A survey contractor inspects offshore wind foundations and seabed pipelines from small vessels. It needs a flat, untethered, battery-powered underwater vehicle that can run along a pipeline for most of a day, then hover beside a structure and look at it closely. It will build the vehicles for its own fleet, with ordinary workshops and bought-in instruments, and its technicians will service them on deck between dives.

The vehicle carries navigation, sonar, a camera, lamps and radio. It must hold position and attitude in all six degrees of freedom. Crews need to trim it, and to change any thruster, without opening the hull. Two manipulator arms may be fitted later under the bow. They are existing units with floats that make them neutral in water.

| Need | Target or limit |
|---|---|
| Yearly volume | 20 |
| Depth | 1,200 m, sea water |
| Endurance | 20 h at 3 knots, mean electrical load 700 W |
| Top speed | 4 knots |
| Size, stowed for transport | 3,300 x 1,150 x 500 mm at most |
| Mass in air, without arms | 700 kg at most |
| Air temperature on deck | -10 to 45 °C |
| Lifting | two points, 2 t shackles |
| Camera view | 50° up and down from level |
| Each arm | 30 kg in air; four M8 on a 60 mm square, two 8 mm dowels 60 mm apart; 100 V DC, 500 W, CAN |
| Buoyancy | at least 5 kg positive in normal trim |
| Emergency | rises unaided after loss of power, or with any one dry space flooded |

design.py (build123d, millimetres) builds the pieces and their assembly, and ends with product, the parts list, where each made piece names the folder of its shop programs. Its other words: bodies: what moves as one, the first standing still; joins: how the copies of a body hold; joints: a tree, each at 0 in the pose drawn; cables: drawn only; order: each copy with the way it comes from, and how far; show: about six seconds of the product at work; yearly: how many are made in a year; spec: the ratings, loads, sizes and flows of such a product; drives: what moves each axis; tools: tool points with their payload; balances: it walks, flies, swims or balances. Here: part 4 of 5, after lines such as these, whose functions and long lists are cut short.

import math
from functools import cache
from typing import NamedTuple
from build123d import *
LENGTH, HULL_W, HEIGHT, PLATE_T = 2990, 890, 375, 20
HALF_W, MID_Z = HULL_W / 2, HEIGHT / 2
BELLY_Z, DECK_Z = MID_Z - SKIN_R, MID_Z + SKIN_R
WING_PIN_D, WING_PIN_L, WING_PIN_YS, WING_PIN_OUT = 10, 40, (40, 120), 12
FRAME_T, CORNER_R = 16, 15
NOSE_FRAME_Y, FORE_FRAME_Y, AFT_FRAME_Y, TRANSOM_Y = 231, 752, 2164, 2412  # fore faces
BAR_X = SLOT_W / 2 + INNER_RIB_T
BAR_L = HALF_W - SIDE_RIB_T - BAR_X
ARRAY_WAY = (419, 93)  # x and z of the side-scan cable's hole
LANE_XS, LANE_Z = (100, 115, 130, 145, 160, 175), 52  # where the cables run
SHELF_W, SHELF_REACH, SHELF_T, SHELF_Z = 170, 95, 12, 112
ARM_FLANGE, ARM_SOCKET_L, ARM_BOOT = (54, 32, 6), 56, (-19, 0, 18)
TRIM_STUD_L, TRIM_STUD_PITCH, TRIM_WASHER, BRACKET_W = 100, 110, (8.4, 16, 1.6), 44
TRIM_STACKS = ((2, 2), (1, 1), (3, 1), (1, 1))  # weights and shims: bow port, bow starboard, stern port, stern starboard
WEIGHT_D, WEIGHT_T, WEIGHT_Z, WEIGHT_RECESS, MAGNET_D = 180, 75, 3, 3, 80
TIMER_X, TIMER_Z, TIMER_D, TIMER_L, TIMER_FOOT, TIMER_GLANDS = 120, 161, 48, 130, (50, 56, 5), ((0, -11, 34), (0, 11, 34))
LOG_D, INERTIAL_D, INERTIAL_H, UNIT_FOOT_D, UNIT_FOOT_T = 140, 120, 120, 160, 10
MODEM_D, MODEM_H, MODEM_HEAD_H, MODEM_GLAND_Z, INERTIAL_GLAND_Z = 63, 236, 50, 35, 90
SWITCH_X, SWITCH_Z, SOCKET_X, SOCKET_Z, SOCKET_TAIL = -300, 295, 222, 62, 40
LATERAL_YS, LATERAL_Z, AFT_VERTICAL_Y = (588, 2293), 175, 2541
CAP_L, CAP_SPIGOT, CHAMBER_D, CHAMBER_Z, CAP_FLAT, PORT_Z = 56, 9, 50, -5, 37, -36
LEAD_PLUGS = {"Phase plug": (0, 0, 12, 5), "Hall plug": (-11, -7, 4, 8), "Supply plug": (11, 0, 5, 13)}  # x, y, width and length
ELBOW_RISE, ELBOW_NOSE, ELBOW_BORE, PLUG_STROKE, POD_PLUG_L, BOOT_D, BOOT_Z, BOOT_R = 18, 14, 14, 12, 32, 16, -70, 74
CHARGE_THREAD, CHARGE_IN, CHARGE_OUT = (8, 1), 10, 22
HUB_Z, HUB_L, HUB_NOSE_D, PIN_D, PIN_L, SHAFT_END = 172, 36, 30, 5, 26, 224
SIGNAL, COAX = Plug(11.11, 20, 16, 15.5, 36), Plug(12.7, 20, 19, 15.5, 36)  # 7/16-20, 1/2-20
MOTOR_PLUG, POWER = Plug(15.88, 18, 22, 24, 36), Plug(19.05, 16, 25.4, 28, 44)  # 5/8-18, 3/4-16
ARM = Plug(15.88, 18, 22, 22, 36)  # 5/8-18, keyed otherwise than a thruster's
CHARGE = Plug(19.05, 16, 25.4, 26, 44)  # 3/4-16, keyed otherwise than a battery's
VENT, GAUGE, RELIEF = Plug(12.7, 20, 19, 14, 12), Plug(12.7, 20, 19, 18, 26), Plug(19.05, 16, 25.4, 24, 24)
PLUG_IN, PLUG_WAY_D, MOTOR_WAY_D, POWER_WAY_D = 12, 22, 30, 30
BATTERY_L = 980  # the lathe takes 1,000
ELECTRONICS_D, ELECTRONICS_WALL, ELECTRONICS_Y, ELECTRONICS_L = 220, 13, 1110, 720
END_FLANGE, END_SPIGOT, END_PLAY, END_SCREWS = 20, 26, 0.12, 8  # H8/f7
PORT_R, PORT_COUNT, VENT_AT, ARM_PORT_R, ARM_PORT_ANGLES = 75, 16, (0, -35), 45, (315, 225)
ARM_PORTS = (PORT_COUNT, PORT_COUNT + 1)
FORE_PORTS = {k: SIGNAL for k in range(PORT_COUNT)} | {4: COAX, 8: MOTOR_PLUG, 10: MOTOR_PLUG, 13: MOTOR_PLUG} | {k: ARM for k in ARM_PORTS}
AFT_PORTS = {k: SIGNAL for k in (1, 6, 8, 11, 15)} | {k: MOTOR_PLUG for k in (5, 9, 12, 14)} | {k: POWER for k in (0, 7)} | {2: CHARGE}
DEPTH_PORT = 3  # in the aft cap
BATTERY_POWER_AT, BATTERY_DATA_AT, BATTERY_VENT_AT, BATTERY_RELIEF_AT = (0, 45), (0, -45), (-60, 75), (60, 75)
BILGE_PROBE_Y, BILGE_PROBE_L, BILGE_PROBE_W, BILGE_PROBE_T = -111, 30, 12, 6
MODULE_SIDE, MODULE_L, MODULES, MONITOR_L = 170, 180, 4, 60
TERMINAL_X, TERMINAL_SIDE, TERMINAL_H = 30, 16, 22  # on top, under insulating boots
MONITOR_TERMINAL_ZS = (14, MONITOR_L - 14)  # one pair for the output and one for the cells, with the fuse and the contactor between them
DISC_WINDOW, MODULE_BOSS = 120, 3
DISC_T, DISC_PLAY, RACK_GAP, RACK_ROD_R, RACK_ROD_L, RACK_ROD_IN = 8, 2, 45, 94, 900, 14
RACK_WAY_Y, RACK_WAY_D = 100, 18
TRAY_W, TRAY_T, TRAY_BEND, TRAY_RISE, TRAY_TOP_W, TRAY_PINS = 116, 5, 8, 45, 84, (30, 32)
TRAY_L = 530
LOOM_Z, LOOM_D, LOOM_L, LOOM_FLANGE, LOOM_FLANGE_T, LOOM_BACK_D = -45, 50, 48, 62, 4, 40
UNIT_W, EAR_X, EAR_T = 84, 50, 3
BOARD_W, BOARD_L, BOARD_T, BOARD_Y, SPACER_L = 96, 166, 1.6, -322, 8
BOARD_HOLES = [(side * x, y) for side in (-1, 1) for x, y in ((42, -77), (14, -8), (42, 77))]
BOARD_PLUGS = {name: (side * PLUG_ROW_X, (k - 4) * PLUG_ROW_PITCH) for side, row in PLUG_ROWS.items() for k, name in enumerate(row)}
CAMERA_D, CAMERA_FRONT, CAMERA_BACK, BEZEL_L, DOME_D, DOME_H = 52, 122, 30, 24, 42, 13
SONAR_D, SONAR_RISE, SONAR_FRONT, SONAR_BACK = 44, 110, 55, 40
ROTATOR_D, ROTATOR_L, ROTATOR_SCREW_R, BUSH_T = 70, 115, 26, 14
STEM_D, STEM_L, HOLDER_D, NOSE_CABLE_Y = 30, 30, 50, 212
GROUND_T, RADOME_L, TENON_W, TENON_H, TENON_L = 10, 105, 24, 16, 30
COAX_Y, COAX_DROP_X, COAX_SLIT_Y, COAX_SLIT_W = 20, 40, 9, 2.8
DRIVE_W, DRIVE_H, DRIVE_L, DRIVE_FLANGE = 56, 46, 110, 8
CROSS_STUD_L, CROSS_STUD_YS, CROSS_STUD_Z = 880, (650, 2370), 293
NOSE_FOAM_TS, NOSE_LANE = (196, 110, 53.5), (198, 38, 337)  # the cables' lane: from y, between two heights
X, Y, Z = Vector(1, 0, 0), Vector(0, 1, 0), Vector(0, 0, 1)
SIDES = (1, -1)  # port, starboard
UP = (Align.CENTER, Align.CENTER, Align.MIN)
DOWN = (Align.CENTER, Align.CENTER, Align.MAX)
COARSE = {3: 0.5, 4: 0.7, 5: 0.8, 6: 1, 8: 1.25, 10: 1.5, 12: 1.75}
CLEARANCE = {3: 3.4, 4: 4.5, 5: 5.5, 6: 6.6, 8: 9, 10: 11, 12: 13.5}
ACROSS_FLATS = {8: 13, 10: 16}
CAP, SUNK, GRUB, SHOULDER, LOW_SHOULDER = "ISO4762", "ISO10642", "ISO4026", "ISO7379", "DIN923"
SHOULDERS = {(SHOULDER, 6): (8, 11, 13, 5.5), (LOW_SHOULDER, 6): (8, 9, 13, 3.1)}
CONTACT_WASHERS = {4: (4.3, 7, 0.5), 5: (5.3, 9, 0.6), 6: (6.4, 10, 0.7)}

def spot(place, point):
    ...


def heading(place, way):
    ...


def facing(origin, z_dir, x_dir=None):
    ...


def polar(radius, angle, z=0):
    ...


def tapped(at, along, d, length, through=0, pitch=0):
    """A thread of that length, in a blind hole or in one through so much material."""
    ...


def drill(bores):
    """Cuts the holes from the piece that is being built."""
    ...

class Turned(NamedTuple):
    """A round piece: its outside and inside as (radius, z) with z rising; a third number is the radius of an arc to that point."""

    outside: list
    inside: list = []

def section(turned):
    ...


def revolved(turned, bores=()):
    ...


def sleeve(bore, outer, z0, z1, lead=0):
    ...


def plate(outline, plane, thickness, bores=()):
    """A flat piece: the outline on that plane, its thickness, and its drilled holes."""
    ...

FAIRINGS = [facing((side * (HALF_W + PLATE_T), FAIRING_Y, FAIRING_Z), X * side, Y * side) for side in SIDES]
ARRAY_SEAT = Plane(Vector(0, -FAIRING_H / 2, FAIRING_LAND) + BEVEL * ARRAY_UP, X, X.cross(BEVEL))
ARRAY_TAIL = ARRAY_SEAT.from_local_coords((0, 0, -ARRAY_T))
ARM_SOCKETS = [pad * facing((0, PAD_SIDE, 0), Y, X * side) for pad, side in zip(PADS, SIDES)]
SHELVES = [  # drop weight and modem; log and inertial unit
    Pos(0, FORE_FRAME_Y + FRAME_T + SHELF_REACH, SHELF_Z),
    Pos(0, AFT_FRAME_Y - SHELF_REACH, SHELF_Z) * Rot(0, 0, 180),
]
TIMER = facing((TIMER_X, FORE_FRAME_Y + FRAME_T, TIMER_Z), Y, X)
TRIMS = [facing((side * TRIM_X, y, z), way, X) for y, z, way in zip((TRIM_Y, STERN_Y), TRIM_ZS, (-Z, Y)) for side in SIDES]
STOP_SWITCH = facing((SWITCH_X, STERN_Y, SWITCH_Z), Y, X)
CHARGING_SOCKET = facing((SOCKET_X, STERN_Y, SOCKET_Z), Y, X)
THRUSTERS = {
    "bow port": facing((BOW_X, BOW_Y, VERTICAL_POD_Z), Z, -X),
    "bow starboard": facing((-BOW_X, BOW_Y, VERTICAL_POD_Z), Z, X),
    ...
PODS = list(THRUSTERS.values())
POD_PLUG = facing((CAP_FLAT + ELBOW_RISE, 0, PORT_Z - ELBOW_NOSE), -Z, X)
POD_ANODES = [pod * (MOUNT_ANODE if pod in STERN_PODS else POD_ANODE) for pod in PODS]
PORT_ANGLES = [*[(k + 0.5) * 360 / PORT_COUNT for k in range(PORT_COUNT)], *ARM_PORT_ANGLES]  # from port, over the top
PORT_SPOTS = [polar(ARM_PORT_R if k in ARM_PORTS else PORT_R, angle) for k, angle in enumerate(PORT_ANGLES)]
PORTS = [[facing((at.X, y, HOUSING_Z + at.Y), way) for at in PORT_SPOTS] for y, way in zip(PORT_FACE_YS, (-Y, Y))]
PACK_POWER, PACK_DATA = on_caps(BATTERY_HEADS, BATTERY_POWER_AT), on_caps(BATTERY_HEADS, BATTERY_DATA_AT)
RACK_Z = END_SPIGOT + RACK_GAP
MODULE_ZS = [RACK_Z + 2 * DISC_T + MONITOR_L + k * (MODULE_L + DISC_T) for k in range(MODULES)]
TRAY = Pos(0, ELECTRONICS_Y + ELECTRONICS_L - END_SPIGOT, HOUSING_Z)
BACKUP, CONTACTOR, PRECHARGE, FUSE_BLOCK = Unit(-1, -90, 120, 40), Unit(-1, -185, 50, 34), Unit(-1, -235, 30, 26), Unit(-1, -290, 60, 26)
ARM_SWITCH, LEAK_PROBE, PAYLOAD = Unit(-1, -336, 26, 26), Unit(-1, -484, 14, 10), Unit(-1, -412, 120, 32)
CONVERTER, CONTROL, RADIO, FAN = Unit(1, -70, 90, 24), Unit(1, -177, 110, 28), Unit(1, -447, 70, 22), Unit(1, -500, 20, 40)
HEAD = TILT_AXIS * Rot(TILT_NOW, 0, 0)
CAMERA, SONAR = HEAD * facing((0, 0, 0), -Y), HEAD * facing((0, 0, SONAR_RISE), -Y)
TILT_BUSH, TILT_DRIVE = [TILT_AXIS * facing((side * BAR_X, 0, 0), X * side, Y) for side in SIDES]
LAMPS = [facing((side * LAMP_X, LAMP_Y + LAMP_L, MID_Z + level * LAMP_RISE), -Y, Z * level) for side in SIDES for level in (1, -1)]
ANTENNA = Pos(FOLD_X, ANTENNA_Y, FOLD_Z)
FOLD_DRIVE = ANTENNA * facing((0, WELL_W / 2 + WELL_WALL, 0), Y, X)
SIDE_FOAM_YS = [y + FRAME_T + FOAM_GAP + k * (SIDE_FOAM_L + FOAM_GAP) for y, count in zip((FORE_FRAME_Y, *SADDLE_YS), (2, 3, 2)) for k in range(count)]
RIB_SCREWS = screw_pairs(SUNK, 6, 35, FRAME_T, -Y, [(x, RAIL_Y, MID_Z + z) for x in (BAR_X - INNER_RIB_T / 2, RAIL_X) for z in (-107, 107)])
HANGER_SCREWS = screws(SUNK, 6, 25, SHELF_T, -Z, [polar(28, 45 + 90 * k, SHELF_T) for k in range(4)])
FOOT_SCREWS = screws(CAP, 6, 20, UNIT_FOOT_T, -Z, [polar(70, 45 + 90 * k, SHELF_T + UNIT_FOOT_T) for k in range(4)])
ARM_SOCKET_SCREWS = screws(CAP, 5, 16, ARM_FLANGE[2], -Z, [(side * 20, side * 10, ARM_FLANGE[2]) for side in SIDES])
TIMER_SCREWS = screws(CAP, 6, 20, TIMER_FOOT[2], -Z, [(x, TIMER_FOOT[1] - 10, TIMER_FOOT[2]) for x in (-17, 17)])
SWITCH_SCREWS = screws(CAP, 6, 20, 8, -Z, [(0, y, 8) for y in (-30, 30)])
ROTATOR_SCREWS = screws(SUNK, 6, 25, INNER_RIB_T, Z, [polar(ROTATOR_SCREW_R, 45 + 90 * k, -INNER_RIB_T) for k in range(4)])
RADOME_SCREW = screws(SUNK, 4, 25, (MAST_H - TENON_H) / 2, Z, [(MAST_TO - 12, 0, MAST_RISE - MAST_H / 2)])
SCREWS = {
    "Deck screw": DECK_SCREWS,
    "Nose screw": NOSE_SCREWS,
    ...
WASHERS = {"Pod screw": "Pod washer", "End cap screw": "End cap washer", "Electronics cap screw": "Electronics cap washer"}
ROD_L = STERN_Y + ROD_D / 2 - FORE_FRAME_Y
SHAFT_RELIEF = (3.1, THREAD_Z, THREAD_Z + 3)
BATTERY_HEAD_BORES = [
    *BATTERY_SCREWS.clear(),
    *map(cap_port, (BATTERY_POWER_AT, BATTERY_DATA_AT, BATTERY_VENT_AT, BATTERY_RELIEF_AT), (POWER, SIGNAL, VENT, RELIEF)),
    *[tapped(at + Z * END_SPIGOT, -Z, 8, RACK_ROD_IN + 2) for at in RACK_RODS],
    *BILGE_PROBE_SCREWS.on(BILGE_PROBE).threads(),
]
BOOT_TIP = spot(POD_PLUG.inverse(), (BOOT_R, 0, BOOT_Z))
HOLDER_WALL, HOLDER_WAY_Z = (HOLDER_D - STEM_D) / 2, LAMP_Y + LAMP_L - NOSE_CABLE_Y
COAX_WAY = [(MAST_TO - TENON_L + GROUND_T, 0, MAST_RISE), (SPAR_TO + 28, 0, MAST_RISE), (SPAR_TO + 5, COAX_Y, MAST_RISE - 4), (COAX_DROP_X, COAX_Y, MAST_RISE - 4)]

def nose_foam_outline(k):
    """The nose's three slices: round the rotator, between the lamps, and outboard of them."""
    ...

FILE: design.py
def make_inner_nose_foam():
    return plate(nose_foam_outline(0), Plane.YZ, NOSE_FOAM_TS[0])


def make_middle_nose_foam():
    return plate(nose_foam_outline(1), Plane.YZ, NOSE_FOAM_TS[1])


def make_outer_nose_foam():
    return plate(nose_foam_outline(2), Plane.YZ, NOSE_FOAM_TS[2])


# ================================================================ bought units and standard parts
def hanging_unit(d, height, way):
    """A round unit under a shelf, with its cable's gland on the side."""
    with BuildPart() as part:
        Cylinder(d / 2, height, align=DOWN)
        chamfer(part.faces().sort_by(Axis.Z)[0].edges(), 2 if d == MAGNET_D else 10)
        with Locations(facing((0, 0, -20), way)):
            Cylinder(7, d / 2 + 12, align=UP)
        drill(HANGER_SCREWS.threads())
    return part.part


def standing_unit(d, height, round_r, gland_z):
    """A round unit on a shelf, with a flange for its foot and its cable's gland on the side."""
    foot, top = SHELF_T + UNIT_FOOT_T, SHELF_T + height
    with BuildPart() as part:
        revolve(section(Turned([(UNIT_FOOT_D / 2, SHELF_T), (UNIT_FOOT_D / 2, foot), (d / 2, foot), (d / 2, top - round_r), (d / 2 - round_r, top, round_r)])), Axis.Z)
        with Locations(facing((0, 0, SHELF_T + gland_z), Y)):
            Cylinder(7, d / 2 + 12, align=UP)
        drill(FOOT_SCREWS.clear())
    return part.part


def make_acoustic_modem():  # its head looks up through the deck, which has only water behind it there
    return standing_unit(MODEM_D, MODEM_H, 20, MODEM_GLAND_Z)


def make_release_magnet():
    return hanging_unit(MAGNET_D, SHELF_Z - WEIGHT_Z - WEIGHT_T + WEIGHT_RECESS, X)


def make_release_timer():  # it lies in the fore frame's window, far from the three housings
    with BuildPart() as part:
        Cylinder(TIMER_D / 2, TIMER_L, rotation=(0, 90, 0))
        chamfer(part.edges().filter_by(GeomType.CIRCLE), 2)
        Box(*TIMER_FOOT, align=(Align.CENTER, Align.MIN, Align.MIN))
        with Locations(*TIMER_GLANDS):
            Cylinder(6, TIMER_D / 2, align=DOWN)
        drill(TIMER_SCREWS.clear())
    return part.part


def make_doppler_log():
    with BuildPart() as part:
        add(hanging_unit(LOG_D, SHELF_Z - BELLY_Z - 1, Y))
        with Locations((0, 0, BELLY_Z + 1 - SHELF_Z)), PolarLocations(34, 4):
            Cylinder(21, 2, align=UP, mode=Mode.SUBTRACT)  # the four transducers
    return part.part


def make_inertial_unit():
    return standing_unit(INERTIAL_D, INERTIAL_H, 8, INERTIAL_GLAND_Z)


def make_stop_switch():
    with BuildPart() as part:
        with BuildSketch():
            SlotOverall(76, 30, rotation=90)
        extrude(amount=8)
        Cylinder(20, 32, align=UP)
        with Locations((0, 0, 32)):
            Box(10, 36, 10, align=UP)  # the magnetic key
        drill(SWITCH_SCREWS.clear())
    return part.part


def make_charging_socket():  # moulded on its cable, and drawn with its dummy plug
    r = POWER.d / 2
    with BuildPart() as part:
        with BuildSketch():
            SlotOverall(76, 36, rotation=90)
        extrude(amount=8)
        revolve(section(Turned([(6, -SOCKET_TAIL), (r, -FRAME_T), (r, POWER.out - 4), (r - 4, POWER.out)])), Axis.Z)
        drill(SWITCH_SCREWS.clear())
    return part.part


def make_arm_socket():  # moulded on its cable, and drawn with its dummy plug
    r = ARM.d / 2
    with BuildPart() as part:
        with BuildSketch():
            RectangleRounded(*ARM_FLANGE[:2], 4)
        extrude(amount=ARM_FLANGE[2])
        revolve(section(Turned([(r, 0), (r, ARM_SOCKET_L - 4), (r - 4, ARM_SOCKET_L)])), Axis.Z)
        with Locations(facing(ARM_BOOT, X)):
            Cylinder(5.5, -ARM_BOOT[0], align=UP)
        drill(ARM_SOCKET_SCREWS.clear())
    return part.part


def make_anode(d, thickness, screw):
    hole, room = CLEARANCE[screw.d] / 2, screw.d + 1
    return revolved(Turned([(d / 2, 0), (d / 2 - 8, thickness, 40)], [(hole, 0), (hole, screw.grip), (room, screw.grip), (room, thickness)]))


@cache
def make_screw(standard, d, length):
    shank, thread, head, height = SHOULDERS.get((standard, d), (d, length, 1.5 * d + 1, d))
    tip = [(0.4 * d, -length), (d / 2, 0.1 * d - length)]
    crown = [(head / 2, 0), (head / 2, height - 0.1 * d), (head / 2 - 0.1 * d, height)]
    shoulder = [(d / 2, thread - length), (shank / 2, thread - length), (shank / 2, 0), *crown]
    outside = {CAP: [(d / 2, 0), *crown], SUNK: [(d / 2, -0.62 * d), (1.12 * d, 0)], GRUB: [(d / 2, 0)]}.get(standard, shoulder)
    with BuildPart() as part:
        revolve(section(Turned(tip + outside)), Axis.Z)
        with BuildSketch(Plane.XY.offset(outside[-1][1])):
            if standard == LOW_SHOULDER:
                Rectangle(2 * head, 0.26 * d)
            else:
                RegularPolygon({CAP: 0.8, SHOULDER: 0.67, SUNK: 0.63, GRUB: 0.5}[standard] * d / 2, 6, major_radius=False)
        extrude(amount=-0.45 * height, mode=Mode.SUBTRACT)
    return part.part


def make_nut(d, locking=False):
    height = {8: 6.8, 10: 8.4}[d]
    with BuildPart() as part:
        with BuildSketch():
            RegularPolygon(ACROSS_FLATS[d] / 2, 6, major_radius=False)
        extrude(amount=height)
        if locking:
            with Locations((0, 0, height)):
                Cone(0.47 * ACROSS_FLATS[d], 0.4 * ACROSS_FLATS[d], 0.3 * d, align=UP)
        Cylinder(d / 2, 3 * height, mode=Mode.SUBTRACT)
    return part.part


def make_washer(bore, outer, thickness):
    return revolved(sleeve(bore, outer, 0, thickness))


def make_rod(d, length):
    return revolved(sleeve(0, d, -length, 0))


def make_dowel(d, length):
    return revolved(sleeve(0, d, 0, length, 0.1 * d))


def copies(shape, places):
    return [place * shape for place in places]


def fitted(name):
    group = SCREWS[name]
    return copies(make_screw(group.standard, group.d, group.length), [facing(at, -way) for at, way in group.seats])


def under_heads(name):
    group = SCREWS[name]
    return copies(make_washer(*CONTACT_WASHERS[group.d]), [facing(at, way) for at, way in group.seats])


def each(places, *offsets):
    return [place * offset for place in places for offset in offsets]


def lifted(*heights):
    return [Pos(0, 0, z) for z in heights]


# ================================================================ pieces
ALLOY, STAINLESS = "aluminium 6061-T6", "stainless steel 316"
YELLOW, GREY, BLACK, RED = "#e8c545 plastic", "#aebdc3 plastic", "#17191b plastic", "#c5281e plastic"
BLACK_ANODISED, CLEAR_ANODISED, HARD_ANODISED, FOAM_COAT = "#1c1e21 anodised", "#b4bdc4 anodised", "#5d6166 anodised", "#202225 plastic"
MADE = {
    ("PP", GREY): ["Port plate", "Starboard plate", "Runner", "Fairing"],
    ("PP", BLACK): ["Bow liner", "Lateral liner", "Aft liner", "Bow flange", "Fore flange", "Aft flange"],
    ("PP", "white plastic"): ["Rack disc", "Tray disc", "Cable comb"],
    ("ASA", YELLOW): ["Deck", "Belly", "Nose skin", "Upper butt strap", "Lower butt strap", "Deck cleat"],
    ("PP", "#4c616a plastic"): ["Wing"],
    ("PVC", BLACK): ["Antenna tray"],
    ("PA12", RED): ["Small propeller right", "Small propeller left", "Large propeller right", "Large propeller left"],
    ("PA12", BLACK): ["Bow spider", "Spider", "Stern duct"],
    ("PA12", GREY): ["Antenna mast"],
    ("acetal (POM)", "white plastic"): ["Compensator piston", "Pivot bush", "Fold bush"],
    ("rubber EPDM", "black rubber"): ["Battery band", "Electronics band"],
    ("foam", FOAM_COAT): ["Inner nose foam", "Middle nose foam", "Outer nose foam"],
    ("foam", "#e07a28 plastic"): ["Upper foam", "Lower foam", "Arch foam", "Bow foam", "Fore tunnel foam", "Aft tunnel foam", "Modem foam", "Side foam", "Keel foam", "Fore cradle foam", "Aft cradle foam", "Bilge foam"],
    (ALLOY, BLACK_ANODISED): ["Nose frame", "Inner rib", "Side rib", "Nose bar", "Camera cradle", "Lamp holder"],
    (ALLOY, CLEAR_ANODISED): ["Fore frame", "Aft frame", "Transom", "Lower saddle", "Upper saddle", "Rail", "Fore beam", "Aft beam", "Payload shelf", "Arm pad", "Trim bracket", "Sonar strap"],
    (ALLOY, "#9da5a8 anodised"): ["Pod housing", "Pod cap", "Pod cover", "Stern mount"],
    (ALLOY, HARD_ANODISED): ["Battery tube", "Battery head cap", "Battery end cap", "Electronics tube", "Electronics fore cap", "Electronics aft cap"],
    (ALLOY, "#9a2420 anodised"): ["Antenna spar", "Ground plane"],
    ("aluminium 5052-H32", "aluminium"): ["Electronics tray"],
    (STAINLESS, "stainless steel"): ["Lifting eye", "Propeller shaft", "Pivot pin", "Trim weight", "Trim shim", "Lid rod", "Spider post"],
    ("stainless steel 304", "stainless steel"): ["Compensator spring"],
    ("mild steel S235", "zinc steel"): ["Drop weight"],
    ("FR4", "green plastic"): ["Management board"],
}


def thread_list(male=(), female=()):
    """Threads, given as the holes that they are or would fill."""
    return [{"male": kind, "d": b.tap, "pitch": b.pitch or COARSE[b.tap], "from": list(b.at), "to": list(b.at + b.along * b.tap_depth)} for kind, bores in ((True, male), (False, female)) for b in bores]


def bought(name, grams, finish=BLACK, material=None, male=(), female=()):
    threads = thread_list(male, female)
    return {"bought": name, "grams": grams, "finish": finish, **({"material": material} if material else {}), **({"threads": threads} if threads else {})}


def standard(name, material=STAINLESS, finish="stainless steel"):
    return {"bought": name, "material": material, "finish": finish}


BLACK_SCREWS = ("Deck screw", "Nose screw", "Side plate screw")
PLAIN_SCREWS = ("Fairing screw", "Array screw", "Flange screw", "Fold drive screw", "Radome screw", "Wing tie", "Wing lock screw", "Loom screw")  # threads in plastics grip by themselves


def bought_screw(name):
    group = SCREWS[name]
    entry = standard(group.name + " with locking nylon patch" * (name not in PLAIN_SCREWS), finish="blackened steel" if name in BLACK_SCREWS else "stainless steel")
    return entry | ({"threads": thread_list(male=[tapped(-Z * group.grip, -Z, group.d, group.shoulder[1])])} if group.shoulder else {})


def o_ring(size):
    return standard(f"O-ring {size}, NBR 70", "rubber NBR", "black rubber")


def ported(name, plug, grams, finish="black rubber", material=None):
    return bought(name, grams, finish, material, male=[tapped((0, 0, 0), -Z, plug.thread, PLUG_IN, pitch=plug.pitch)])


SIGNAL_CONNECTOR = ported("wet-mate bulkhead connector 7/16-20 with moulded plug, 2 to 12 contacts by duty, 5 A", SIGNAL, 30)
MOTOR_CONNECTOR = ported("wet-mate bulkhead connector 5/8-18 with moulded plug, polarised, two contacts 300 V 25 A and two for CAN", MOTOR_PLUG, 70)
POWER_CONNECTOR = ported("wet-mate bulkhead connector 3/4-16 with moulded plug, polarised, two contacts 300 V 50 A", POWER, 120)
MOTOR = "frameless brushless motor 66 x 100, 100 V 1.3 kW, 6 N m, with Hall sensor encoder"
ANGULAR = "double-row angular contact bearing 3201, 12 x 32 x 15.9"
ROTATOR = "oil-filled subsea rotary actuator: brushless motor 24 V 12 W, geared 100:1, 8 N m, absolute encoder, end sensors"
WORM_DRIVE = "oil-filled subsea worm actuator: motor 24 V 12 W, geared 50:1, self-locking, 8 N m, encoder, end sensors"
SUBSEA_CAMERA, SUBSEA_LAMP = "subsea camera 24 V 5 W with dome port, 1,200 m", "subsea LED lamp 24 V 15 W, 1,200 m"
BOUGHT = {
    "Side-scan array": bought("side-scan sonar transducer 900 kHz, potted, 1,200 m", 480),
    "Wing dowel": standard(f"ISO2338 {WING_PIN_D}x{WING_PIN_L}"),
    "Anode": bought("zinc disc anode 60 mm", 330, "zinc", "zinc"),
    "Pod anode": bought("zinc button anode 38 mm", 80, "zinc", "zinc"),
    "Acoustic modem": bought("acoustic modem and positioning transponder 24 V 6 W, 1,200 m", 1500),
    "Release magnet": bought("potted permanent holding magnet, 1,000 N without current, with a release coil 24 V 18 W", 1250, "stainless steel", female=HANGER_SCREWS.threads()),
    "Release timer": bought("drop-weight release timer in its own pressure case, 2,000 m: own 24 V lithium battery with protection, pressure switch, watchdog input 24 V 2 W, output 1 A", 450, HARD_ANODISED),
    "Trim stud": standard(f"ROD M8x{TRIM_STUD_L}"),
    "Trim washer": standard("ISO7089 M8"),
    "Trim nut": standard("ISO7040 M8"),
    "Arm socket": bought("flanged wet-mate socket moulded on its cable, with dummy plug, two contacts 300 V 10 A and two for CAN", 70, "black rubber"),
    "Doppler log": bought("Doppler velocity log 600 kHz, 24 V 8 W, 1,200 m", 3300, "#2b5c9e plastic", female=HANGER_SCREWS.threads()),
    "Inertial unit": bought("fibre-optic inertial navigation unit in its pressure case, 24 V 12 W, 1,200 m", 3000, HARD_ANODISED),
    "Stop switch": bought("magnetic key switch, off, emergency stop and run, two poles, 24 V 3 A", 110, RED),
    "Charging socket": bought("flanged wet-mate socket moulded on its cable, with dummy plug, two contacts 300 V 50 A", 160, "black rubber"),
    "Thruster stator": bought(MOTOR, 1400, "copper"),
    "Thruster rotor": bought(MOTOR, 880, "steel"),
    "Front bearing inner ring": bought(ANGULAR, 16, "steel"),
    "Front bearing outer ring": bought(ANGULAR, 42, "steel"),
    "Rear bearing inner ring": {"bought": "BEARING 6000"},
    "Rear bearing outer ring": {"bought": "BEARING 6000"},
    "Housing circlip": bought("DIN 472 circlip 32 x 1.2", 2.2, "blackened steel", "spring steel") | {"flexible": True},
    "Shaft circlip": bought("DIN 471 circlip 12 x 1", 0.5, "blackened steel", "spring steel") | {"flexible": True},
    "Shaft seal": bought("radial lip seal 12 x 22 x 7, FKM", 3, "black rubber", "rubber FKM"),
    "Pod O-ring": o_ring("62 x 2"),
    "Diaphragm": bought("rolling diaphragm 50 x 42, NBR", 7, "black rubber", "rubber NBR"),
    "Pod connector": ported("right-angle wet-mate bulkhead connector 5/8-18 with swivel nut, polarised, two contacts 300 V 25 A and two for CAN", MOTOR_PLUG, 65),
    "Pod plug": bought("right-angle wet-mate plug moulded on its cable, with locking strap, two contacts 300 V 25 A and two for CAN", 30, "black rubber", "rubber CR"),
    "Motor controller": bought("potted pressure-tolerant brushless motor controller 150 V 20 A, 40 A peak, CAN, 2 W at most when idle, three keyed sockets", 45, "#2b5c9e plastic"),
    "Phase plug": bought("keyed plug, three contacts 30 A", 3, "white plastic"),
    "Hall plug": bought("keyed plug, five contacts 1 A", 1, "white plastic"),
    "Supply plug": bought("keyed plug, two contacts 30 A and two for CAN", 3, "white plastic"),
    "Charge valve": bought("self-sealing oil charge valve M8x1 with bonded seal and screw cap", 16, "stainless steel", STAINLESS, male=[tapped((0, 0, 0), -Z, CHARGE_THREAD[0], CHARGE_IN, pitch=CHARGE_THREAD[1])]),
    "Fill plug": bought("oil fill plug M6 with bonded seal", 5, "stainless steel", STAINLESS, male=[tapped((0, 0, 0), -Z, 6, 8)]),
    "Drive pin": standard(f"ISO2338 {PIN_D}x{PIN_L}"),
    "Hub washer": bought("DIN 6340 thick washer M8", 11, "stainless steel", STAINLESS),
    "Hub nut": standard("ISO7040 M8"),
    "Battery O-ring": o_ring("AS568-273, 247.24 x 3.53"),
    "Battery power connector": POWER_CONNECTOR,
    "Battery data connector": SIGNAL_CONNECTOR,
    "Battery leak probe": bought("leak probe, two electrodes, flanged", 6),
    "Tie rod": standard(f"ROD M8x{RACK_ROD_L}"),
    "Rack stop nut": standard("ISO4032 M8"),
    "Rack nut": standard("ISO7040 M8"),
    "Battery monitor": bought("battery management unit for 28 cells with protection, thermistors, leak input, 40 A fuse and contactor", 1500, "#8d9296 plastic"),
    "Battery module": bought("lithium-ion battery module 25.2 V 75 Ah with protection and thermistor", 11500, "#2b5c9e plastic"),
    "Electronics O-ring": o_ring("AS568-264, 190.09 x 3.53"),
    "Signal connector": SIGNAL_CONNECTOR,
    "Thruster connector": MOTOR_CONNECTOR,
    "Arm connector": ported("wet-mate bulkhead connector 5/8-18 with moulded plug, polarised, two contacts 300 V 10 A and two for CAN", ARM, 65),
    "Power connector": POWER_CONNECTOR,
    "Charging connector": ported("wet-mate bulkhead connector 3/4-16 with moulded plug, polarised, keyed for the charging cable alone, two contacts 300 V 50 A", CHARGE, 120),
    "Coax connector": ported("coaxial bulkhead connector 1/2-20 with moulded plug, 50 ohm to 3 GHz, 1,200 m", COAX, 45),
    "Loom connector": bought("flanged circular connector with bayonet plug: ten 25 A, one coaxial and 90 signal contacts", 240, "aluminium"),
    "Depth sensor": ported("pressure sensor 150 bar, 1/2-20", GAUGE, 55, "stainless steel", STAINLESS),
    "Vent plug": ported("vent and vacuum test plug 1/2-20 with O-ring", VENT, 30, "stainless steel", STAINLESS),
    "Relief valve": ported("subsea pressure relief valve 3/4-16, bore 12, opens outward at 0.3 bar, with pull vent", RELIEF, 90, "stainless steel", STAINLESS),
    "Thruster contactor": bought("DC contactor 150 V 100 A, coil 24 V 6 W", 330),
    "Precharge unit": bought("precharge unit 150 V: relay and 22 ohm 50 W resistor, passes the coil's 24 V on at 90 % of the pack's volts, gives up after 1 s", 110),
    "Arm switch": bought("two-channel solid-state DC switch 150 V with soft start, a 10 A fuse in each channel, CAN", 90),
    "Fuse block": bought("bus bar and fuse block 150 V, eight 20 A fuses and one 5 A, with CAN junction, two-pole charging relay and insulation monitor", 300),
    "Payload computer": bought("payload computer with Ethernet switch and sonar interface, 24 V 25 W", 480, BLACK_ANODISED),
    "Leak probe": bought("leak probe, two electrodes", 25),
    "Control computer": bought("control computer with CAN and RS-485, 24 V 10 W", 360, BLACK_ANODISED),
    "Converter": bought("isolated DC converter 100 V to 24 V 200 W, input range 70 to 150", 380, "aluminium"),
    "Backup battery": bought("backup battery 22.2 V 7 Ah with protection, thermistor and charger", 720, "#2b5c9e plastic"),
    "Radio unit": bought("UHF, Wi-Fi, 4G, satellite and GNSS radio unit with multiplexer and beacon mode, 24 V 6 W", 190, "aluminium"),
    "Fan": bought("twin fan 24 V 2 W", 50),
    "Board spacer": bought("hexagon spacer M3 x 8, male and female", 1.6, "brass", male=[tapped((0, 0, 0), -Z, 3, TRAY_T)], female=[tapped((0, 0, SPACER_L), -Z, 3, 6)]),
    "Camera": bought(SUBSEA_CAMERA, 480, CLEAR_ANODISED),
    "Camera bezel": bought(SUBSEA_CAMERA, 80, BLACK_ANODISED),
    "Camera dome": bought(SUBSEA_CAMERA, 20, "#6f78d8 plastic", "glass"),
    "Imaging sonar": bought("miniature forward-looking sonar 24 V 5 W, 1,200 m", 270),
    "Tilt rotator": bought(ROTATOR, 1000, female=ROTATOR_SCREWS.threads()),
    "Tilt shaft": bought(ROTATOR, 100, "stainless steel"),
    "Lamp": bought(SUBSEA_LAMP, 480, BLACK_ANODISED),
    "Lamp lens": bought(SUBSEA_LAMP, 16, "white plastic", "glass"),
    "Radome": bought("potted UHF, Wi-Fi, 4G, satellite and GNSS antenna", 260, GREY, female=RADOME_SCREW.threads(TENON_H)),
    "Fold drive": bought(WORM_DRIVE, 950),
    "Fold shaft": bought(WORM_DRIVE, 100, "stainless steel"),
    "Rest pad": standard("FOOT 20x3", "rubber EPDM", "black rubber"),
    "Cross stud": standard(f"ROD M10x{CROSS_STUD_L}"),
    "Broad washer": bought("ISO 7093 broad washer M10", 12, "stainless steel", STAINLESS),
    "Cross stud nut": standard("ISO7040 M10"),
    **{name: bought_screw(name) for name in SCREWS},
    **{washer: standard("serrated contact washer {} x {} x {}".format(*CONTACT_WASHERS[SCREWS[name].d])) for name, washer in WASHERS.items()},
}
PIECES = {name: {"folder": name.lower().replace(" ", "_"), "material": material, "finish": finish} for (material, finish), names in MADE.items() for name in names} | BOUGHT
PIECES["Propeller shaft"]["threads"] = thread_list(male=[tapped((0, 0, SHAFT_END), -Z, 8, SHAFT_END - SHAFT_RELIEF[2])])
PIECES["Battery head cap"]["threads"] = thread_list(female=[bore for bore in BATTERY_HEAD_BORES if bore.tap])
PROPELLERS = ["Small propeller right-1", "Small propeller left-1", "Large propeller right-1", "Large propeller left-1", "Large propeller right-2", "Small propeller right-2", "Small propeller left-2"]


def named(piece, *numbers):
    return [f"{piece}-{n}" for n in numbers]


def share(piece, k, count):
    """The copies of a piece that belong to the k-th of several like assemblies."""
    return named(piece, *range(k * count + 1, (k + 1) * count + 1))


LINERS = {
    "Bow liner-1": share("Bow flange", 0, 2),
    "Bow liner-2": share("Bow flange", 1, 2),
    "Lateral liner-1": share("Fore flange", 0, 2),
    "Lateral liner-2": share("Aft flange", 0, 2),
    "Aft liner-1": share("Aft flange", 1, 2),
}
BANDS = {"Battery tube-1": share("Battery band", 0, 2), "Battery tube-2": share("Battery band", 1, 2), "Electronics tube-1": share("Electronics band", 0, 2)}
SEALED_CAPS = {"Battery O-ring": [*share("Battery head cap", 0, 2), *share("Battery end cap", 0, 2)], "Electronics O-ring": ["Electronics fore cap-1", "Electronics aft cap-1"]}
CONNECTORS = {"Signal connector": SIGNAL, "Thruster connector": MOTOR_PLUG, "Arm connector": ARM, "Power connector": POWER, "Charging connector": CHARGE, "Coax connector": COAX}
LID_FOAMS = [*share("Modem foam", 0, 2), *share("Upper foam", 0, 5), "Arch foam-1"]
BELLY_FOAMS = ["Keel foam-1", *share("Fore cradle foam", 0, 2), *share("Lower foam", 0, 3), *share("Bilge foam", 0, 2), *share("Aft cradle foam", 0, 2)]
SPINNING = ("Propeller shaft", "Thruster rotor", "Front bearing inner ring", "Rear bearing inner ring", "Drive pin", "Shaft circlip", "Hub washer", "Hub nut")
POD_JOINS = [
    ("Propeller shaft", "Thruster rotor", "glue"),
    ("Propeller shaft", "Front bearing inner ring", "press"),
    ("Propeller shaft", "Rear bearing inner ring", "press"),
    ("Pod O-ring", "Pod cap", "snap"),
    ("Shaft circlip", "Propeller shaft", "snap"),
    ("Housing circlip", "Pod housing", "snap"),
    ("Thruster stator", "Pod housing", "glue"),
    ("Shaft seal", "Pod housing", "press"),
    ("Pod plug", "Pod connector", "press"),
    *[(name, "Motor controller", "press") for name in LEAD_PLUGS],
]


# ================================================================ order of assembly
def put(names, way=None, travel=30):
    return {"put": [names] if isinstance(names, str) else names, **({} if way is None else {"from": list(way), "travel": travel})}


def drive(name, k=0, count=0):
    """Steps that drive the k-th lot of these screws, or all of them, on their washers if they have any."""
    group, lots, pieces = SCREWS[name], {}, [WASHERS[name], name] if name in WASHERS else [name]
    for n in range(k * count, (k + 1) * count) if count else range(len(group.seats)):
        lots.setdefault(tuple(round(-v, 5) for v in group.seats[n][1]), []).append(n + 1)
    return [put(named(piece, *numbers), way, group.length + 5 if piece == name else 10) for way, numbers in lots.items() for piece in pieces]


def group(name, steps, way=None, travel=30):
    """Builds a group aside, then fits it."""
    return [{"group": name, "steps": steps}, put(f"@{name}", way, travel)]


def thruster_steps(k):
    name, n, ahead, aside = list(THRUSTERS)[k], k + 1, heading(PODS[k], Z), heading(PODS[k], X)
    rotor = [
        put(f"Propeller shaft-{n}"),
        put(f"Thruster rotor-{n}", -ahead, 125),
        put([f"Rear bearing inner ring-{n}", f"Rear bearing outer ring-{n}"], -ahead, 12),
    ]
    cap = [put(f"Pod cap-{n}"), put(f"Pod O-ring-{n}", ahead, 10), put(f"Pod connector-{n}", aside, 16), put(f"Fill plug-{n}", -aside, 12), put(f"Charge valve-{n}", heading(PODS[k], Y), 14)]
    steps = [
        put(f"Pod housing-{n}"),
        put([f"Front bearing inner ring-{n}", f"Front bearing outer ring-{n}"], -ahead, 150),
        put(f"Housing circlip-{n}", -ahead, 135),
        put(f"Thruster stator-{n}", -ahead, 130),
        *group(f"{name} rotor", rotor, -ahead, 230),
        put(f"Shaft circlip-{n}", ahead, 78),
        put(f"Shaft seal-{n}", ahead, 62),
        *group(f"{name} cap", cap, -ahead, 14),  # the motor's leads are threaded through its slots
        put(f"Motor controller-{n}", -ahead, CAP_L),
        *drive("Controller screw", k, 2),
        put([f"{plug}-{n}" for plug in LEAD_PLUGS], -ahead, CAP_L),
        put(f"Diaphragm-{n}", -ahead, 15),
        put(f"Compensator piston-{n}", -ahead, 15),
        put(f"Compensator spring-{n}", -ahead, 15),
        put(f"Pod cover-{n}" if k < 5 else f"Stern mount-{n - 5}", -ahead, 35),
        *drive("Pod screw", k, 4),
        put(f"Bow spider-{n}" if k < 2 else f"Spider-{n - 2}" if k < 5 else f"Stern duct-{n - 5}", ahead, 115),
        *drive("Collar screw", k, 3),
        put(f"Drive pin-{n}", aside, 22),
    ]
    return steps + [put(f"Pod anode-{n}", heading(POD_ANODES[k], Z)), *drive("Pod anode screw", k, 1)]


def tunnel(k, way):
    (tube, flanges), ahead = list(LINERS.items())[k], heading(PODS[k], Z)
    first = ahead if k in (2, 3) else -ahead
    steps = [put(tube), put(share("Spider post", k, 3), ahead, 600), *drive("Post screw", k, 6), put(flanges[0], first, 250), put(flanges[1], -first, 250)]
    return group(f"{list(THRUSTERS)[k]} tunnel", steps, way, 40) + drive("Flange screw", k, 4)


def thruster(k):
    """It goes into the finished vehicle, and comes out again, along its own axis; its plug goes on from the other end."""
    n, ahead = k + 1, heading(PODS[k], Z)
    fixing = drive("Spider screw", k, 3) if k < 5 else drive("Mount screw", k - 5, 4)
    travel = 680 if k in (2, 3) else 380 if k < 5 else 40
    propeller = [put(PROPELLERS[k], ahead, 400 if k < 5 else 55), put(f"Hub washer-{n}", ahead, 18), put(f"Hub nut-{n}", ahead, 16)]
    return group(f"{list(THRUSTERS)[k]} thruster", thruster_steps(k), ahead, travel) + fixing + [put(f"Pod plug-{n}", -ahead, PLUG_STROKE + 2)] + propeller


def o_rings(piece, k, way):
    return [put(name, way, 25) for name in share(piece, k, 2)]


def bands(tube):
    return [put(name) | {"in_place": "wound"} for name in BANDS[tube]]


def cap_connectors(end):
    before, so_far = [[plug for kinds in (FORE_PORTS, AFT_PORTS)[:n] for plug in kinds.values()] for n in (end, end + 1)]
    return [name for piece, plug in CONNECTORS.items() for name in named(piece, *range(before.count(plug) + 1, so_far.count(plug) + 1))]


def battery(k):
    discs, modules = share("Rack disc", k, MODULES + 2), [f"Battery monitor-{k + 1}", *share("Battery module", k, MODULES)]
    stack = [name for pair in zip(discs, modules) for name in pair] + discs[-1:]
    rack = [
        put(f"Battery head cap-{k + 1}"),
        put([f"{piece}-{k + 1}" for piece in ("Battery power connector", "Battery data connector", "Vent plug", "Relief valve")], Y, 16),
        put(f"Battery leak probe-{k + 1}", -Y),
        *drive("Probe screw", k, 2),
        *o_rings("Battery O-ring", k, -Y),
        put(share("Tie rod", k, 4), -Y, 20),
        put(share("Rack stop nut", k, 4), -Y, RACK_ROD_L),
        *[put(name, -Y, RACK_ROD_L) for name in stack],
        put(share("Rack nut", k, 4), -Y, 30),
    ]
    steps = [
        put(f"Battery tube-{k + 1}"),
        *bands(f"Battery tube-{k + 1}"),
        *group(f"battery rack {k + 1}", rack, Y, BATTERY_L),
        *drive("End cap screw", k, END_SCREWS),
        *group(f"battery end {k + 1}", [put(f"Battery end cap-{k + 1}"), *o_rings("Battery O-ring", k + 2, Y)], -Y, 32),
        *drive("End cap screw", k + 2, END_SCREWS),
        put(f"Anode-{k + 5}", -Y),
        *drive("Anode screw", k + 4, 1),
    ]
    return group(f"battery {k + 1}", steps, Z, HEIGHT)


def electronics():
    tray = [
        put("Electronics aft cap-1"),
        put([*cap_connectors(1), "Depth sensor-1", "Relief valve-3"], Y, 16),
        *o_rings("Electronics O-ring", 1, -Y),
        put("Electronics tray-1", -Y),
        *drive("Tray screw"),
        put(["Backup battery-1", "Thruster contactor-1", "Precharge unit-1", "Fuse block-1", "Arm switch-1", "Leak probe-1", "Payload computer-1"], -Z),
        put(["Converter-1", "Control computer-1", "Radio unit-1", "Fan-1", *share("Board spacer", 0, len(BOARD_HOLES))], Z),
        *drive("Unit screw"),
        put("Management board-1", Z),
        *drive("Board screw"),
        put("Tray disc-1", -Y),
        *drive("Tray disc screw"),
        put("Loom connector-1", -Y),
        *drive("Loom screw"),
    ]
    cap = [put("Electronics fore cap-1"), put([*cap_connectors(0), "Vent plug-3"], -Y, 16), *o_rings("Electronics O-ring", 0, Y)]
    steps = [
        put("Electronics tube-1"),
        *bands("Electronics tube-1"),
        *group("tray", tray, Y, ELECTRONICS_L),
        *drive("Electronics cap screw", 1, END_SCREWS),
        *group("electronics fore cap", cap, -Y, 40),
        *drive("Electronics cap screw", 0, END_SCREWS),
        put("Anode-7", -Y),
        *drive("Anode screw", 6, 1),
    ]
    return group("electronics", steps, Z, HEIGHT)


def shelf(k, below, above, way):
    steps = [put(f"Payload shelf-{k + 1}"), put(f"{below}-1", -Z), *drive("Hanger screw", k, 4), put(f"{above}-1", Z), *drive("Foot screw", k, 4)]
    return group(f"shelf {k + 1}", steps, way) + drive("Shelf screw", k, 3)


def combs(k, way):
    return [put(share("Cable comb", k, 2), way), *drive("Comb screw", k, 4)]


def nose_half(k, pivot):
    out, n = X * SIDES[k], k + 1
    return [
        put(f"Inner rib-{n}"),
        put(pivot, out, 45),
        *drive("Tilt screw", k, 4),
        put(f"Nose bar-{n}", out),
        *drive("Inner bar screw", k, 2),
        *[put(f"{slice_} nose foam-{n}", out, BAR_L + 5) for slice_ in ("Inner", "Middle", "Outer")],
        put(f"Side rib-{n}", out),
        *drive("Outer bar screw", k, 2),
    ]


def nose():
    ahead, up = heading(CAMERA, Z), heading(HEAD, Z)
    head = [
        put("Camera cradle-1"),
        put("Pivot pin-1", X),
        *drive("Trunnion set screw", 0, 1),
        put(["Camera-1", "Camera bezel-1", "Camera dome-1"], ahead, 70),
        *drive("Pinch screw"),
        put("Imaging sonar-1", up),
        put("Sonar strap-1", up),
        *drive("Strap screw"),
    ]
    steps = [*nose_half(1, ["Tilt rotator-1", "Tilt shaft-1"]), *group("camera head", head, X), *drive("Trunnion set screw", 1, 1), *group("port nose", nose_half(0, "Pivot bush-1"), X)]
    ribs = [{"put": [f"Rib screw-{n}"], "path": [[0, 40, 0], [math.copysign(40, at.X), 0, 0] if abs(at.X) > BAR_X else [0, 0, math.copysign(MID_Z, at.Z - MID_Z)]]} for n, (at, _) in enumerate(RIB_SCREWS.seats, 1)]
    return [*group("nose", steps, -Y, 250), *ribs, *[put([f"Lamp-{n}", f"Lamp lens-{n}"], -Y, 150) for n in range(1, 5)], *drive("Holder set screw")]


def antenna():
    mast = [put("Antenna mast-1"), put("Antenna spar-1", Z, 55), *drive("Spar screw"), put("Ground plane-1", X), put("Radome-1", X, 40), *drive("Radome screw")]
    return [
        *group("antenna tray", [put("Antenna tray-1"), put("Fold bush-1", -Y, 15), put("Fold bush-2", Y, 15), put("Rest pad-1", Z)], Z, 60),
        *drive("Antenna tray screw"),
        *group("mast", mast, Z, 50),
        put(["Fold drive-1", "Fold shaft-1"], Y, 95),
        *drive("Fold drive screw"),
        *drive("Spar set screw"),
    ]


def flank(k, plate_name):
    out = X * SIDES[k]
    fairing = [put(f"Fairing-{k + 1}"), put(f"Side-scan array-{k + 1}", heading(FAIRINGS[k], ARRAY_SEAT.z_dir)), *drive("Array screw", k, 2)]
    steps = [put(plate_name), put(f"Runner-{k + 1}", -out), *group(f"fairing {k + 1}", fairing, out), *drive("Fairing screw", k, 4), put(share("Wing dowel", k, 2), -out, 20), *drive("Wing tie", k, 1)]
    return group(f"flank {k + 1}", steps, out, 40) + drive("Side plate screw", k, 12)


def rail_screws(rails, frames):
    return [step for k in rails for frame in frames for step in drive("Rail screw", 3 * k + frame, 1)]

def trim(k):
    """A station is loaded from outside the closed hull."""
    out = heading(TRIMS[k], Z)
    before, so_far = [[sum(stack[n] for stack in TRIM_STACKS[:count]) for n in (0, 1)] for count in (k, k + 1)]
    stack = [name for piece, a, b in zip(("Trim weight", "Trim shim"), before, so_far) for name in named(piece, *range(a + 1, b + 1))]
    return [put(names, out, TRIM_STUD_L) for names in (*stack, share("Trim washer", k, 2), share("Trim nut", k, 2))]


def order():
    bow = [
        put("Nose frame-1"),
        put(share("Lamp holder", 0, 4), -Y),
        *drive("Holder screw"),
        put(share("Arm pad", 0, 2), Y),
        *drive("Pad screw"),
        put(share("Arm socket", 0, 2), Y),
        *drive("Arm socket screw"),
        *tunnel(0, Y),
        *tunnel(1, Y),
    ]
    stern = [
        put("Transom-1"),
        *combs(2, -Y),
        put([*share("Anode", 1, 2), "Stop switch-1", "Charging socket-1"], Y, SOCKET_TAIL + 5),
        *drive("Anode screw", 1, 2),
        *drive("Switch screw"),
        *drive("Socket screw"),
        put(share("Trim stud", 1, 4), Y, 20),
        put("Aft beam-1", -Y),
        *drive("Beam screw", 3, 4),
        *tunnel(4, Y),
    ]
    aft = [
        put("Aft frame-1"),
        *combs(1, -Y),
        *shelf(1, "Doppler log", "Inertial unit", -Y),
        *tunnel(3, Y),
        *group("stern", stern, Y, 260),
        *drive("Beam screw", 2, 4),
    ]
    return [
        put("Fore frame-1"),
        *combs(0, Y),
        put(share("Trim bracket", 0, 2), -Y),
        *drive("Bracket screw"),
        put(share("Trim stud", 0, 4), -Z, 20),
        put(share("Anode", 0, 2), Y),
        *drive("Anode screw", 0, 2),
        put("Release timer-1", Y, 45),
        *drive("Timer screw"),
        *shelf(0, "Release magnet", "Acoustic modem", Y),
        *tunnel(2, -Y),
        put("Fore beam-1", -Y),
        *drive("Beam screw", 1, 4),
        *group("bow", bow, -Y),
        *drive("Beam screw", 0, 4),
        put("Rail-1", X),
        put("Rail-2", -X),
        *drive("Rail end screw", 0, 2),
        *rail_screws((0, 1), (0,)),
        put(share("Lower saddle", 0, 2), Z, 60),
        *drive("Rail saddle screw", 0, 4),
        *group("afterbody", aft, Z, 60),
        *rail_screws((0, 1), (1, 2)),
        put(share("Lifting eye", 0, 2), Z, 60),
        *drive("Eye bolt"),
        put("Rail-3", X),
        put("Rail-4", -X),
        *drive("Rail end screw", 1, 2),
        *rail_screws((2, 3), range(3)),
        *drive("Rail saddle screw", 1, 4),
        *nose(),
        put([*share("Bow foam", 0, 2), *share("Fore tunnel foam", 0, 2), *share("Aft tunnel foam", 0, 4)], Z, 185),
        put(share("Cross stud", 0, 2), X, CROSS_STUD_L + 10),
        *[put(named(piece, k + 1, k + 3), X * side, 20) for piece in ("Broad washer", "Cross stud nut") for k, side in enumerate(SIDES)],
        *[put(name, X * side) for k, side in enumerate(SIDES) for name in share("Side foam", k, len(SIDE_FOAM_YS))],
        *flank(0, "Port plate-1"),
        put("Wing-1", -X, 35),
        *flank(1, "Starboard plate-1"),
        *drive("Wing lock screw"),
        *battery(0),
        *battery(1),
        *electronics(),
        put(share("Upper saddle", 0, 2), Z, 200),
        *drive("Saddle bolt"),
        *antenna(),
        *group("nose skin", [put("Nose skin-1"), put("Upper butt strap-1", -Z), put("Lower butt strap-1", Z)], -Y, 260),
        *drive("Nose screw"),
        *group("lid", [put("Deck-1"), put(share("Deck cleat", 0, 2), -Z), *[put(name, -Z) for name in LID_FOAMS]], Z, 440),
        put(share("Lid rod", 0, 2), Y, ROD_L + 600),
        *drive("Lid rod screw"),
        *drive("Deck screw"),
        *drive("Cleat screw"),
        *group("floor", [put("Belly-1"), *[put(name, Z) for name in BELLY_FOAMS]], -Z, 220),
        *drive("Belly front screw"),
        *drive("Belly screw"),
        *[step for k in range(len(PODS)) for step in thruster(k)],
        put("Drop weight-1", -Z, 90),
        *[step for k in range(len(TRIMS)) for step in trim(k)],
    ]


# ================================================================ cables
POLES = ("red rubber", "black rubber")  # plus, minus


def rounded_way(d, corners, body="frame"):
    """Straight runs from corner to corner, joined by bends of three and a half diameters."""
    corners = [Vector(c) for c in corners]
    ways = [(b - a).normalized() for a, b in zip(corners, corners[1:])]
    through = [(corners[0], ways[0])]
    for corner, before, after in zip(corners[1:], ways, ways[1:]):
        reach = 3.5 * d * math.tan(math.radians(before.get_angle(after)) / 2)
        if reach > 0.5:
            through += [(corner - before * reach, before), (corner + after * reach, after)]
    through.append((corners[-1], ways[-1]))
    return [[body, [round(v, 1) for v in at], [round(v, 3) for v in way]] for at, way in through]


def cable(d, corners, moving=(), finish="black rubber"):
    return {"d": d, "finish": finish, "through": [*moving, *rounded_way(d, corners)]}


def tip(place, plug):
    return spot(place, (0, 0, plug.out))


def to_port(end, k, y):
    """The last two corners of a cable that comes up to a port of the electronics housing at that station."""
    plug = tip(PORTS[end][k], (FORE_PORTS, AFT_PORTS)[end][k])
    return [(plug.X, y, plug.Z), plug]


def lane(side, k, *ys):
    return [(side * LANE_XS[k], y, LANE_Z) for y in ys]


def wet_cables():
    power, motor, arm, signal = 12, 10, 8, 6  # 2 x 6 mm2; 2 x 2.5 and 2 x 1.5 mm2, each with a CAN pair
    pods = [spot(pod * POD_PLUG, BOOT_TIP) for pod in PODS]
    cables = [
        cable(motor, [pods[2], (pods[2].X, 705, LATERAL_Z), *[(-LANE_XS[1], y, LATERAL_Z) for y in (765, 970)], *to_port(0, 8, 1020)]),
        cable(motor, [pods[3], *lane(-1, 4, pods[3].Y, 1961), *to_port(1, 5, 1961)]),
        cable(motor, [pods[4], (0, 2380, pods[4].Z), *lane(1, 0, 2320, 1925), *to_port(1, 12, 1925)]),
    ]
    for k, side in enumerate(SIDES):
        bow, stern, tail = pods[k], pods[5 + k], spot(FAIRINGS[k], ARRAY_TAIL)
        way_x, way_z, boot = side * ARRAY_WAY[0], ARRAY_WAY[1], spot(ARM_SOCKETS[k], ARM_BOOT)
        cables += [
            cable(motor, [bow, (side * LANE_XS[5], bow.Y, bow.Z), *lane(side, 5, 460, 1008), *to_port(0, (13, 10)[k], 1008)]),
            cable(arm, [boot, (side * LANE_XS[0], boot.Y, boot.Z), *lane(side, 0, 460, 960), *to_port(0, ARM_PORTS[k], 960)]),
            cable(motor, [stern, (side * LANE_XS[3], stern.Y, stern.Z), *lane(side, 3, stern.Y, 1938), *to_port(1, (14, 9)[k], 1938)]),
            cable(5, [tail, (way_x, tail.Y, tail.Z), (way_x, 1230, way_z), (way_x, 1120, way_z), (side * 330, 1070, 20), (side * 190, 1030, 20), *to_port(0, (14, 9)[k], 1030)]),
        ]
        for level, lamp in enumerate(LAMPS[2 * k : 2 * k + 2]):
            corners = [spot(lamp, point) for point in ((0, 0, -STEM_L), (0, 0, HOLDER_WAY_Z))]
            corners.append((side * 230, NOSE_CABLE_Y, corners[-1].Z))
            cables.append(cable(5, [*corners, *lane(side, 3 + level, NOSE_CABLE_Y, 987 - 12 * level), *to_port(0, ((0, 1), (7, 6))[k][level], 987 - 12 * level)]))
        for plug, port, y, d in ((tip(PACK_POWER[k], POWER), (0, 7)[k], 1938, power), (tip(PACK_DATA[k], SIGNAL), (15, 8)[k], 1915, signal)):
            cables.append(cable(d, [plug, (plug.X, y, plug.Z), *to_port(1, port, y)]))
    camera_tail = rounded_way(signal, [spot(CAMERA, (0, 0, -CAMERA_BACK - z)) for z in (15, 25)], "camera")
    sonar_tail = rounded_way(5, [spot(HEAD, point) for point in ((0, SONAR_BACK + 12, SONAR_RISE), (0, 72, SONAR_RISE), (-18, 72, 25), (-18, 92, 25))], "camera")
    aerial = rounded_way(3, [spot(ANTENNA, point) for point in (*COAX_WAY, (COAX_DROP_X, COAX_Y, 0))], "antenna")
    rotator, gearmotor = spot(TILT_DRIVE, (0, 0, ROTATOR_L + 20)), spot(FOLD_DRIVE, (0, 0, DRIVE_L))
    magnet, log = [spot(place, way * (d / 2 + 12) - Z * 20) for place, d, way in zip(SHELVES, (MAGNET_D, LOG_D), (X, Y))]
    watch, fire = [spot(TIMER, gland) for gland in TIMER_GLANDS]
    modem, inertial = [spot(place, (0, d / 2 + 12, SHELF_T + z)) for place, d, z in zip(SHELVES, (MODEM_D, INERTIAL_D), (MODEM_GLAND_Z, INERTIAL_GLAND_Z))]
    switch, socket = spot(STOP_SWITCH, (20, 0, 20)), spot(CHARGING_SOCKET, (0, 0, -SOCKET_TAIL))
    # The bights behind the nose frame and under the antenna tray hang free, and pay out as the joints turn.
    bight = lambda side: [(side * x, y, 165) for x, y in ((18, 265), (18, 290), (200, 290), (200, 345), (LANE_XS[1], 345), (LANE_XS[1], 385))]
    aerial_bight = [(x, FORE_FRAME_Y + 35, z) for x, z in ((-182, 290), (-182, 140), (-145, 140), (-145, 195), (-112, 195))]
    return cables + [
        cable(signal, [*bight(1), *lane(1, 1, 445, 1000), *to_port(0, 12, 1000)], camera_tail),
        cable(5, [*bight(-1), *lane(-1, 1, 445, 1000), *to_port(0, 11, 1000)], sonar_tail),
        cable(8, [socket, socket - Y * 23, *lane(1, 4, 2320, 1952), *to_port(1, 2, 1952)]),
        cable(signal, [rotator, rotator - X * 35, (rotator.X - 35, NOSE_CABLE_Y - 8, MID_Z), *lane(-1, 2, NOSE_CABLE_Y - 8, 966), *to_port(0, 2, 966)]),
        cable(3, [*aerial_bight, (-112, 980, 195), *to_port(0, 4, 980)], aerial),
        cable(5, [gearmotor, gearmotor + Y * 25, (-122, gearmotor.Y + 25, 205), (-122, 995, 205), *to_port(0, 5, 995)]),
        cable(signal, [modem, (0, 994, modem.Z), *to_port(0, 15, 994)]),
        cable(5, [fire, (fire.X, magnet.Y, fire.Z), (fire.X, magnet.Y, magnet.Z), magnet]),
        cable(5, [watch, (watch.X, 1015, watch.Z), (PORT_SPOTS[3].X, 1015, watch.Z), *to_port(0, 3, 1015)]),
        cable(signal, [log, log - Y * 20, *to_port(1, 11, 1925)]),
        cable(signal, [inertial, inertial - Y * 25, *to_port(1, 1, 1920)]),
        cable(5, [switch, (-LANE_XS[5], switch.Y, switch.Z), *lane(-1, 5, switch.Y, 1950), *to_port(1, 6, 1950)]),
    ]


def battery_leads(head):
    on = lambda *points: [spot(head, point) for point in points]
    way, bulkhead, half = RACK_WAY_Y, PLUG_IN - END_FLANGE, TERMINAL_SIDE / 2
    output, cells = [RACK_Z + DISC_T + z for z in MONITOR_TERMINAL_ZS]
    face, turn, (_, y) = RACK_Z + DISC_T - MODULE_BOSS, RACK_Z - 22, BATTERY_POWER_AT
    terminals = [cells, *[z + offset for z in MODULE_ZS for offset in (30, MODULE_L - 30)]]
    pairs = list(zip(terminals[::2], terminals[1::2]))
    leads = [cable(6, on((4 * side, y, bulkhead), (4 * side, y, turn), (side * TERMINAL_X, way, turn), (side * TERMINAL_X, way, output - half)), finish=colour) for side, colour in zip(SIDES, POLES)]
    leads += [cable(6, on((TERMINAL_X, way, a + half), (TERMINAL_X, way, b - half)), finish=POLES[0]) for a, b in pairs]
    leads += [cable(6, on((TERMINAL_X - half, way + 3, terminals[-1]), (-TERMINAL_X, way + 3, terminals[-1]), (-TERMINAL_X, way + 3, cells + half)))]
    leads += [cable(3, on((MODULE_SIDE / 2, TERMINAL_X, a), (way, TERMINAL_X, a), (way, TERMINAL_X, b), (MODULE_SIDE / 2, TERMINAL_X, b))) for a, b in pairs]
    leads += [cable(2, on((0, BILGE_PROBE_Y, END_SPIGOT + BILGE_PROBE_T), (0, BILGE_PROBE_Y, turn), (40, -45, turn), (40, -45, face)))]
    return leads + [cable(3, on((*BATTERY_DATA_AT, bulkhead), (*BATTERY_DATA_AT, face)))]


def dry_wires():
    """The loom inside the electronics housing runs round the tray, near the tube's wall."""
    ring = lambda angle, y, r=PORT_R: Vector(polar(r, angle).X, y, polar(r, angle).Y)
    pin = lambda k, y: ring(PORT_ANGLES[k] + 180, y, PORT_SPOTS[k].length / 5) + Z * LOOM_Z
    stud = lambda end, k: spot(TRAY.inverse() * PORTS[end][k], (0, 0, -PLUG_IN))
    gauge = lambda k: {MOTOR_PLUG: 7, ARM: 5}.get(FORE_PORTS[k], 3)  # 2 x 2.5 or 2 x 1.5 mm2 with a CAN pair, or signal cores
    laid = lambda d, corners, colour="black rubber": cable(d, [spot(TRAY, p) for p in corners], finish=colour)

    def service_loop(k):
        """From a port of the fore cap, a third of the way round the bore, to the loom's plug: 130 longer than it need be."""
        face, plug, turn = 2 * END_SPIGOT - ELECTRONICS_L, -TRAY_L - DISC_T - LOOM_L, math.copysign(65, polar(1, PORT_ANGLES[k]).X)
        return laid(gauge(k), [stud(0, k), *[ring(PORT_ANGLES[k] + turn * n, face + 26 + 10 * n, PORT_SPOTS[k].length) for n in range(3)], pin(k, plug - 26), pin(k, plug)])

    def loom(k, angle):
        return angle, [pin(k, -TRAY_L), pin(k, 26 - TRAY_L), ring(angle, 30 - TRAY_L)]

    def port(k, turn=0):
        angle = PORT_ANGLES[k] + turn
        return angle, [ring(angle, stud(1, k).Y), ring(angle, -10)]

    def unit(box, angle, shift=0):
        way = polar(1, angle)
        reach = min(UNIT_W / 2 / max(abs(way.X), 0.01), (box.height + TRAY_T / 2) / abs(way.Y))
        return angle, [ring(angle, box.y + shift, reach), ring(angle, box.y + shift)]

    def board(name):
        x, y = BOARD_PLUGS[name]
        angle = math.degrees(math.acos(x / PORT_R))
        return angle, [Vector(x, BOARD_Y + y, TRAY_T / 2 + SPACER_L + BOARD_T), ring(angle, BOARD_Y + y)]

    def wire(d, start, finish, colour="black rubber"):
        (a, first), (b, last) = start, finish
        turn, y0, y1 = (b - a + 180) % 360 - 180, first[-1].Y, last[-1].Y
        steps, way, tail = math.ceil(abs(turn) / 40), math.copysign(1, y1 - y0), 7 * d
        lead = 25 if abs(y1 - y0) > 2 * tail + 25 * steps else (abs(y1 - y0) - tail) / max(steps, 1)
        middle = [ring(b - turn * k / steps, y1 - way * (tail + lead * k)) for k in range(steps, -1, -1)] if steps else []
        return laid(d, first + [p for p in middle if (p - first[-1]).length > 1] + last[::-1], colour)

    wires = [service_loop(k) for k in FORE_PORTS]
    wires += [wire(7, loom(k, angle), unit(FUSE_BLOCK, angle, -20), "blue rubber") for k, angle in ((8, 335), (10, 315), (13, 205))]
    wires += [wire(7, port(k), unit(FUSE_BLOCK, angle, 15), "blue rubber") for k, angle in ((5, 195), (9, PORT_ANGLES[9]), (12, PORT_ANGLES[12]), (14, PORT_ANGLES[14]))]
    wires += [wire(5, loom(k, angle), unit(ARM_SWITCH, angle, -5), "blue rubber") for k, angle in zip(ARM_PORTS, (325, 220))]
    wires += [wire(2, unit(FUSE_BLOCK, 235, -20), unit(ARM_SWITCH, 235, 5))]  # CAN
    for turn, colour in zip((-3, 3), POLES):
        wires += [wire(4, unit(FUSE_BLOCK, 280 + turn, -10), unit(ARM_SWITCH, 280 + turn), colour)]
        wires += [wire(6, port(k, turn), unit(CONTACTOR, angle + turn, 12), colour) for k, angle in ((0, 338), (7, 202))]
        wires += [wire(7, unit(CONTACTOR, 255 + 1.5 * turn, -10), unit(FUSE_BLOCK, 255 + 1.5 * turn, 20), colour), wire(4, port(2, turn), unit(FUSE_BLOCK, 345 + turn, 13), colour)]
        wires += [wire(3, unit(FUSE_BLOCK, 345 + turn, 25), unit(CONVERTER, 15 + turn, -20), colour)]
    wires += [wire(5, unit(CONTACTOR, 300, -10), unit(FUSE_BLOCK, 300, 20), POLES[0])]  # the live side's tap
    wires += [wire(3, unit(CONTACTOR, 235, -15), unit(PRECHARGE, 235), POLES[0]), wire(3, unit(PRECHARGE, 270), unit(FUSE_BLOCK, 270, 20), POLES[0]), wire(2, unit(PRECHARGE, 315), unit(CONTACTOR, 315, -15))]
    wires += [wire(3, unit(CONVERTER, 160, 30), unit(BACKUP, 215, -40), POLES[0]), wire(2, port(6), unit(BACKUP, 205, -10))]
    wires += [laid(2, [stud(1, 6), *[ring(PORT_ANGLES[n % PORT_COUNT], -14) for n in way], stud(1, way[-1] % PORT_COUNT)]) for way in ((6, 8), (6, 4, 2, 0, -1))]  # the key's second pole
    wires += [wire(2, unit(CONTROL, 157.5, -20), unit(FUSE_BLOCK, 225, 0))]  # CAN
    wires += [wire(3, loom(k, angle), unit(PAYLOAD, angle, -20)) for k, angle in ((9, 300), (11, 285), (12, 255), (14, 240))] + [wire(3, loom(4, 195), unit(RADIO, 150, 25))]
    wires += [wire(3, port(k), unit(CONTROL, angle, 25)) for k, angle in ((15, 25), (1, 35), (DEPTH_PORT, 80), (11, 145), (8, 155))]
    plugs = ((0, "lamp 1"), (1, "lamp 2"), (7, "lamp 3"), (6, "lamp 4"), (3, "release"), (2, "tilt"), (5, "antenna"), (15, "modem"))
    wires += [wire(3, loom(k, 345 if BOARD_PLUGS[name][0] > 0 else 195), board(name)) for k, name in plugs] + [wire(3, port(6), board("stop"))]
    fed = {"supply": unit(CONVERTER, 45, -30), "backup": unit(BACKUP, 200, -50), "contactor": unit(PRECHARGE, 335, 8), "control": unit(CONTROL, 135, -20)}
    fed |= {"payload": unit(PAYLOAD, 337.5, -45), "radio": unit(RADIO, 135, 22), "fan": unit(FAN, 60), "leak": unit(LEAK_PROBE, 300)}
    wires += [wire(3, start, board(name), POLES[0]) for name, start in fed.items()]
    return wires + [wire(3, unit(CONTROL, 22.5, -40), unit(PAYLOAD, 315, 45), "blue rubber"), wire(3, unit(PAYLOAD, 202.5, 45), unit(RADIO, 157.5, -10), "blue rubber")]
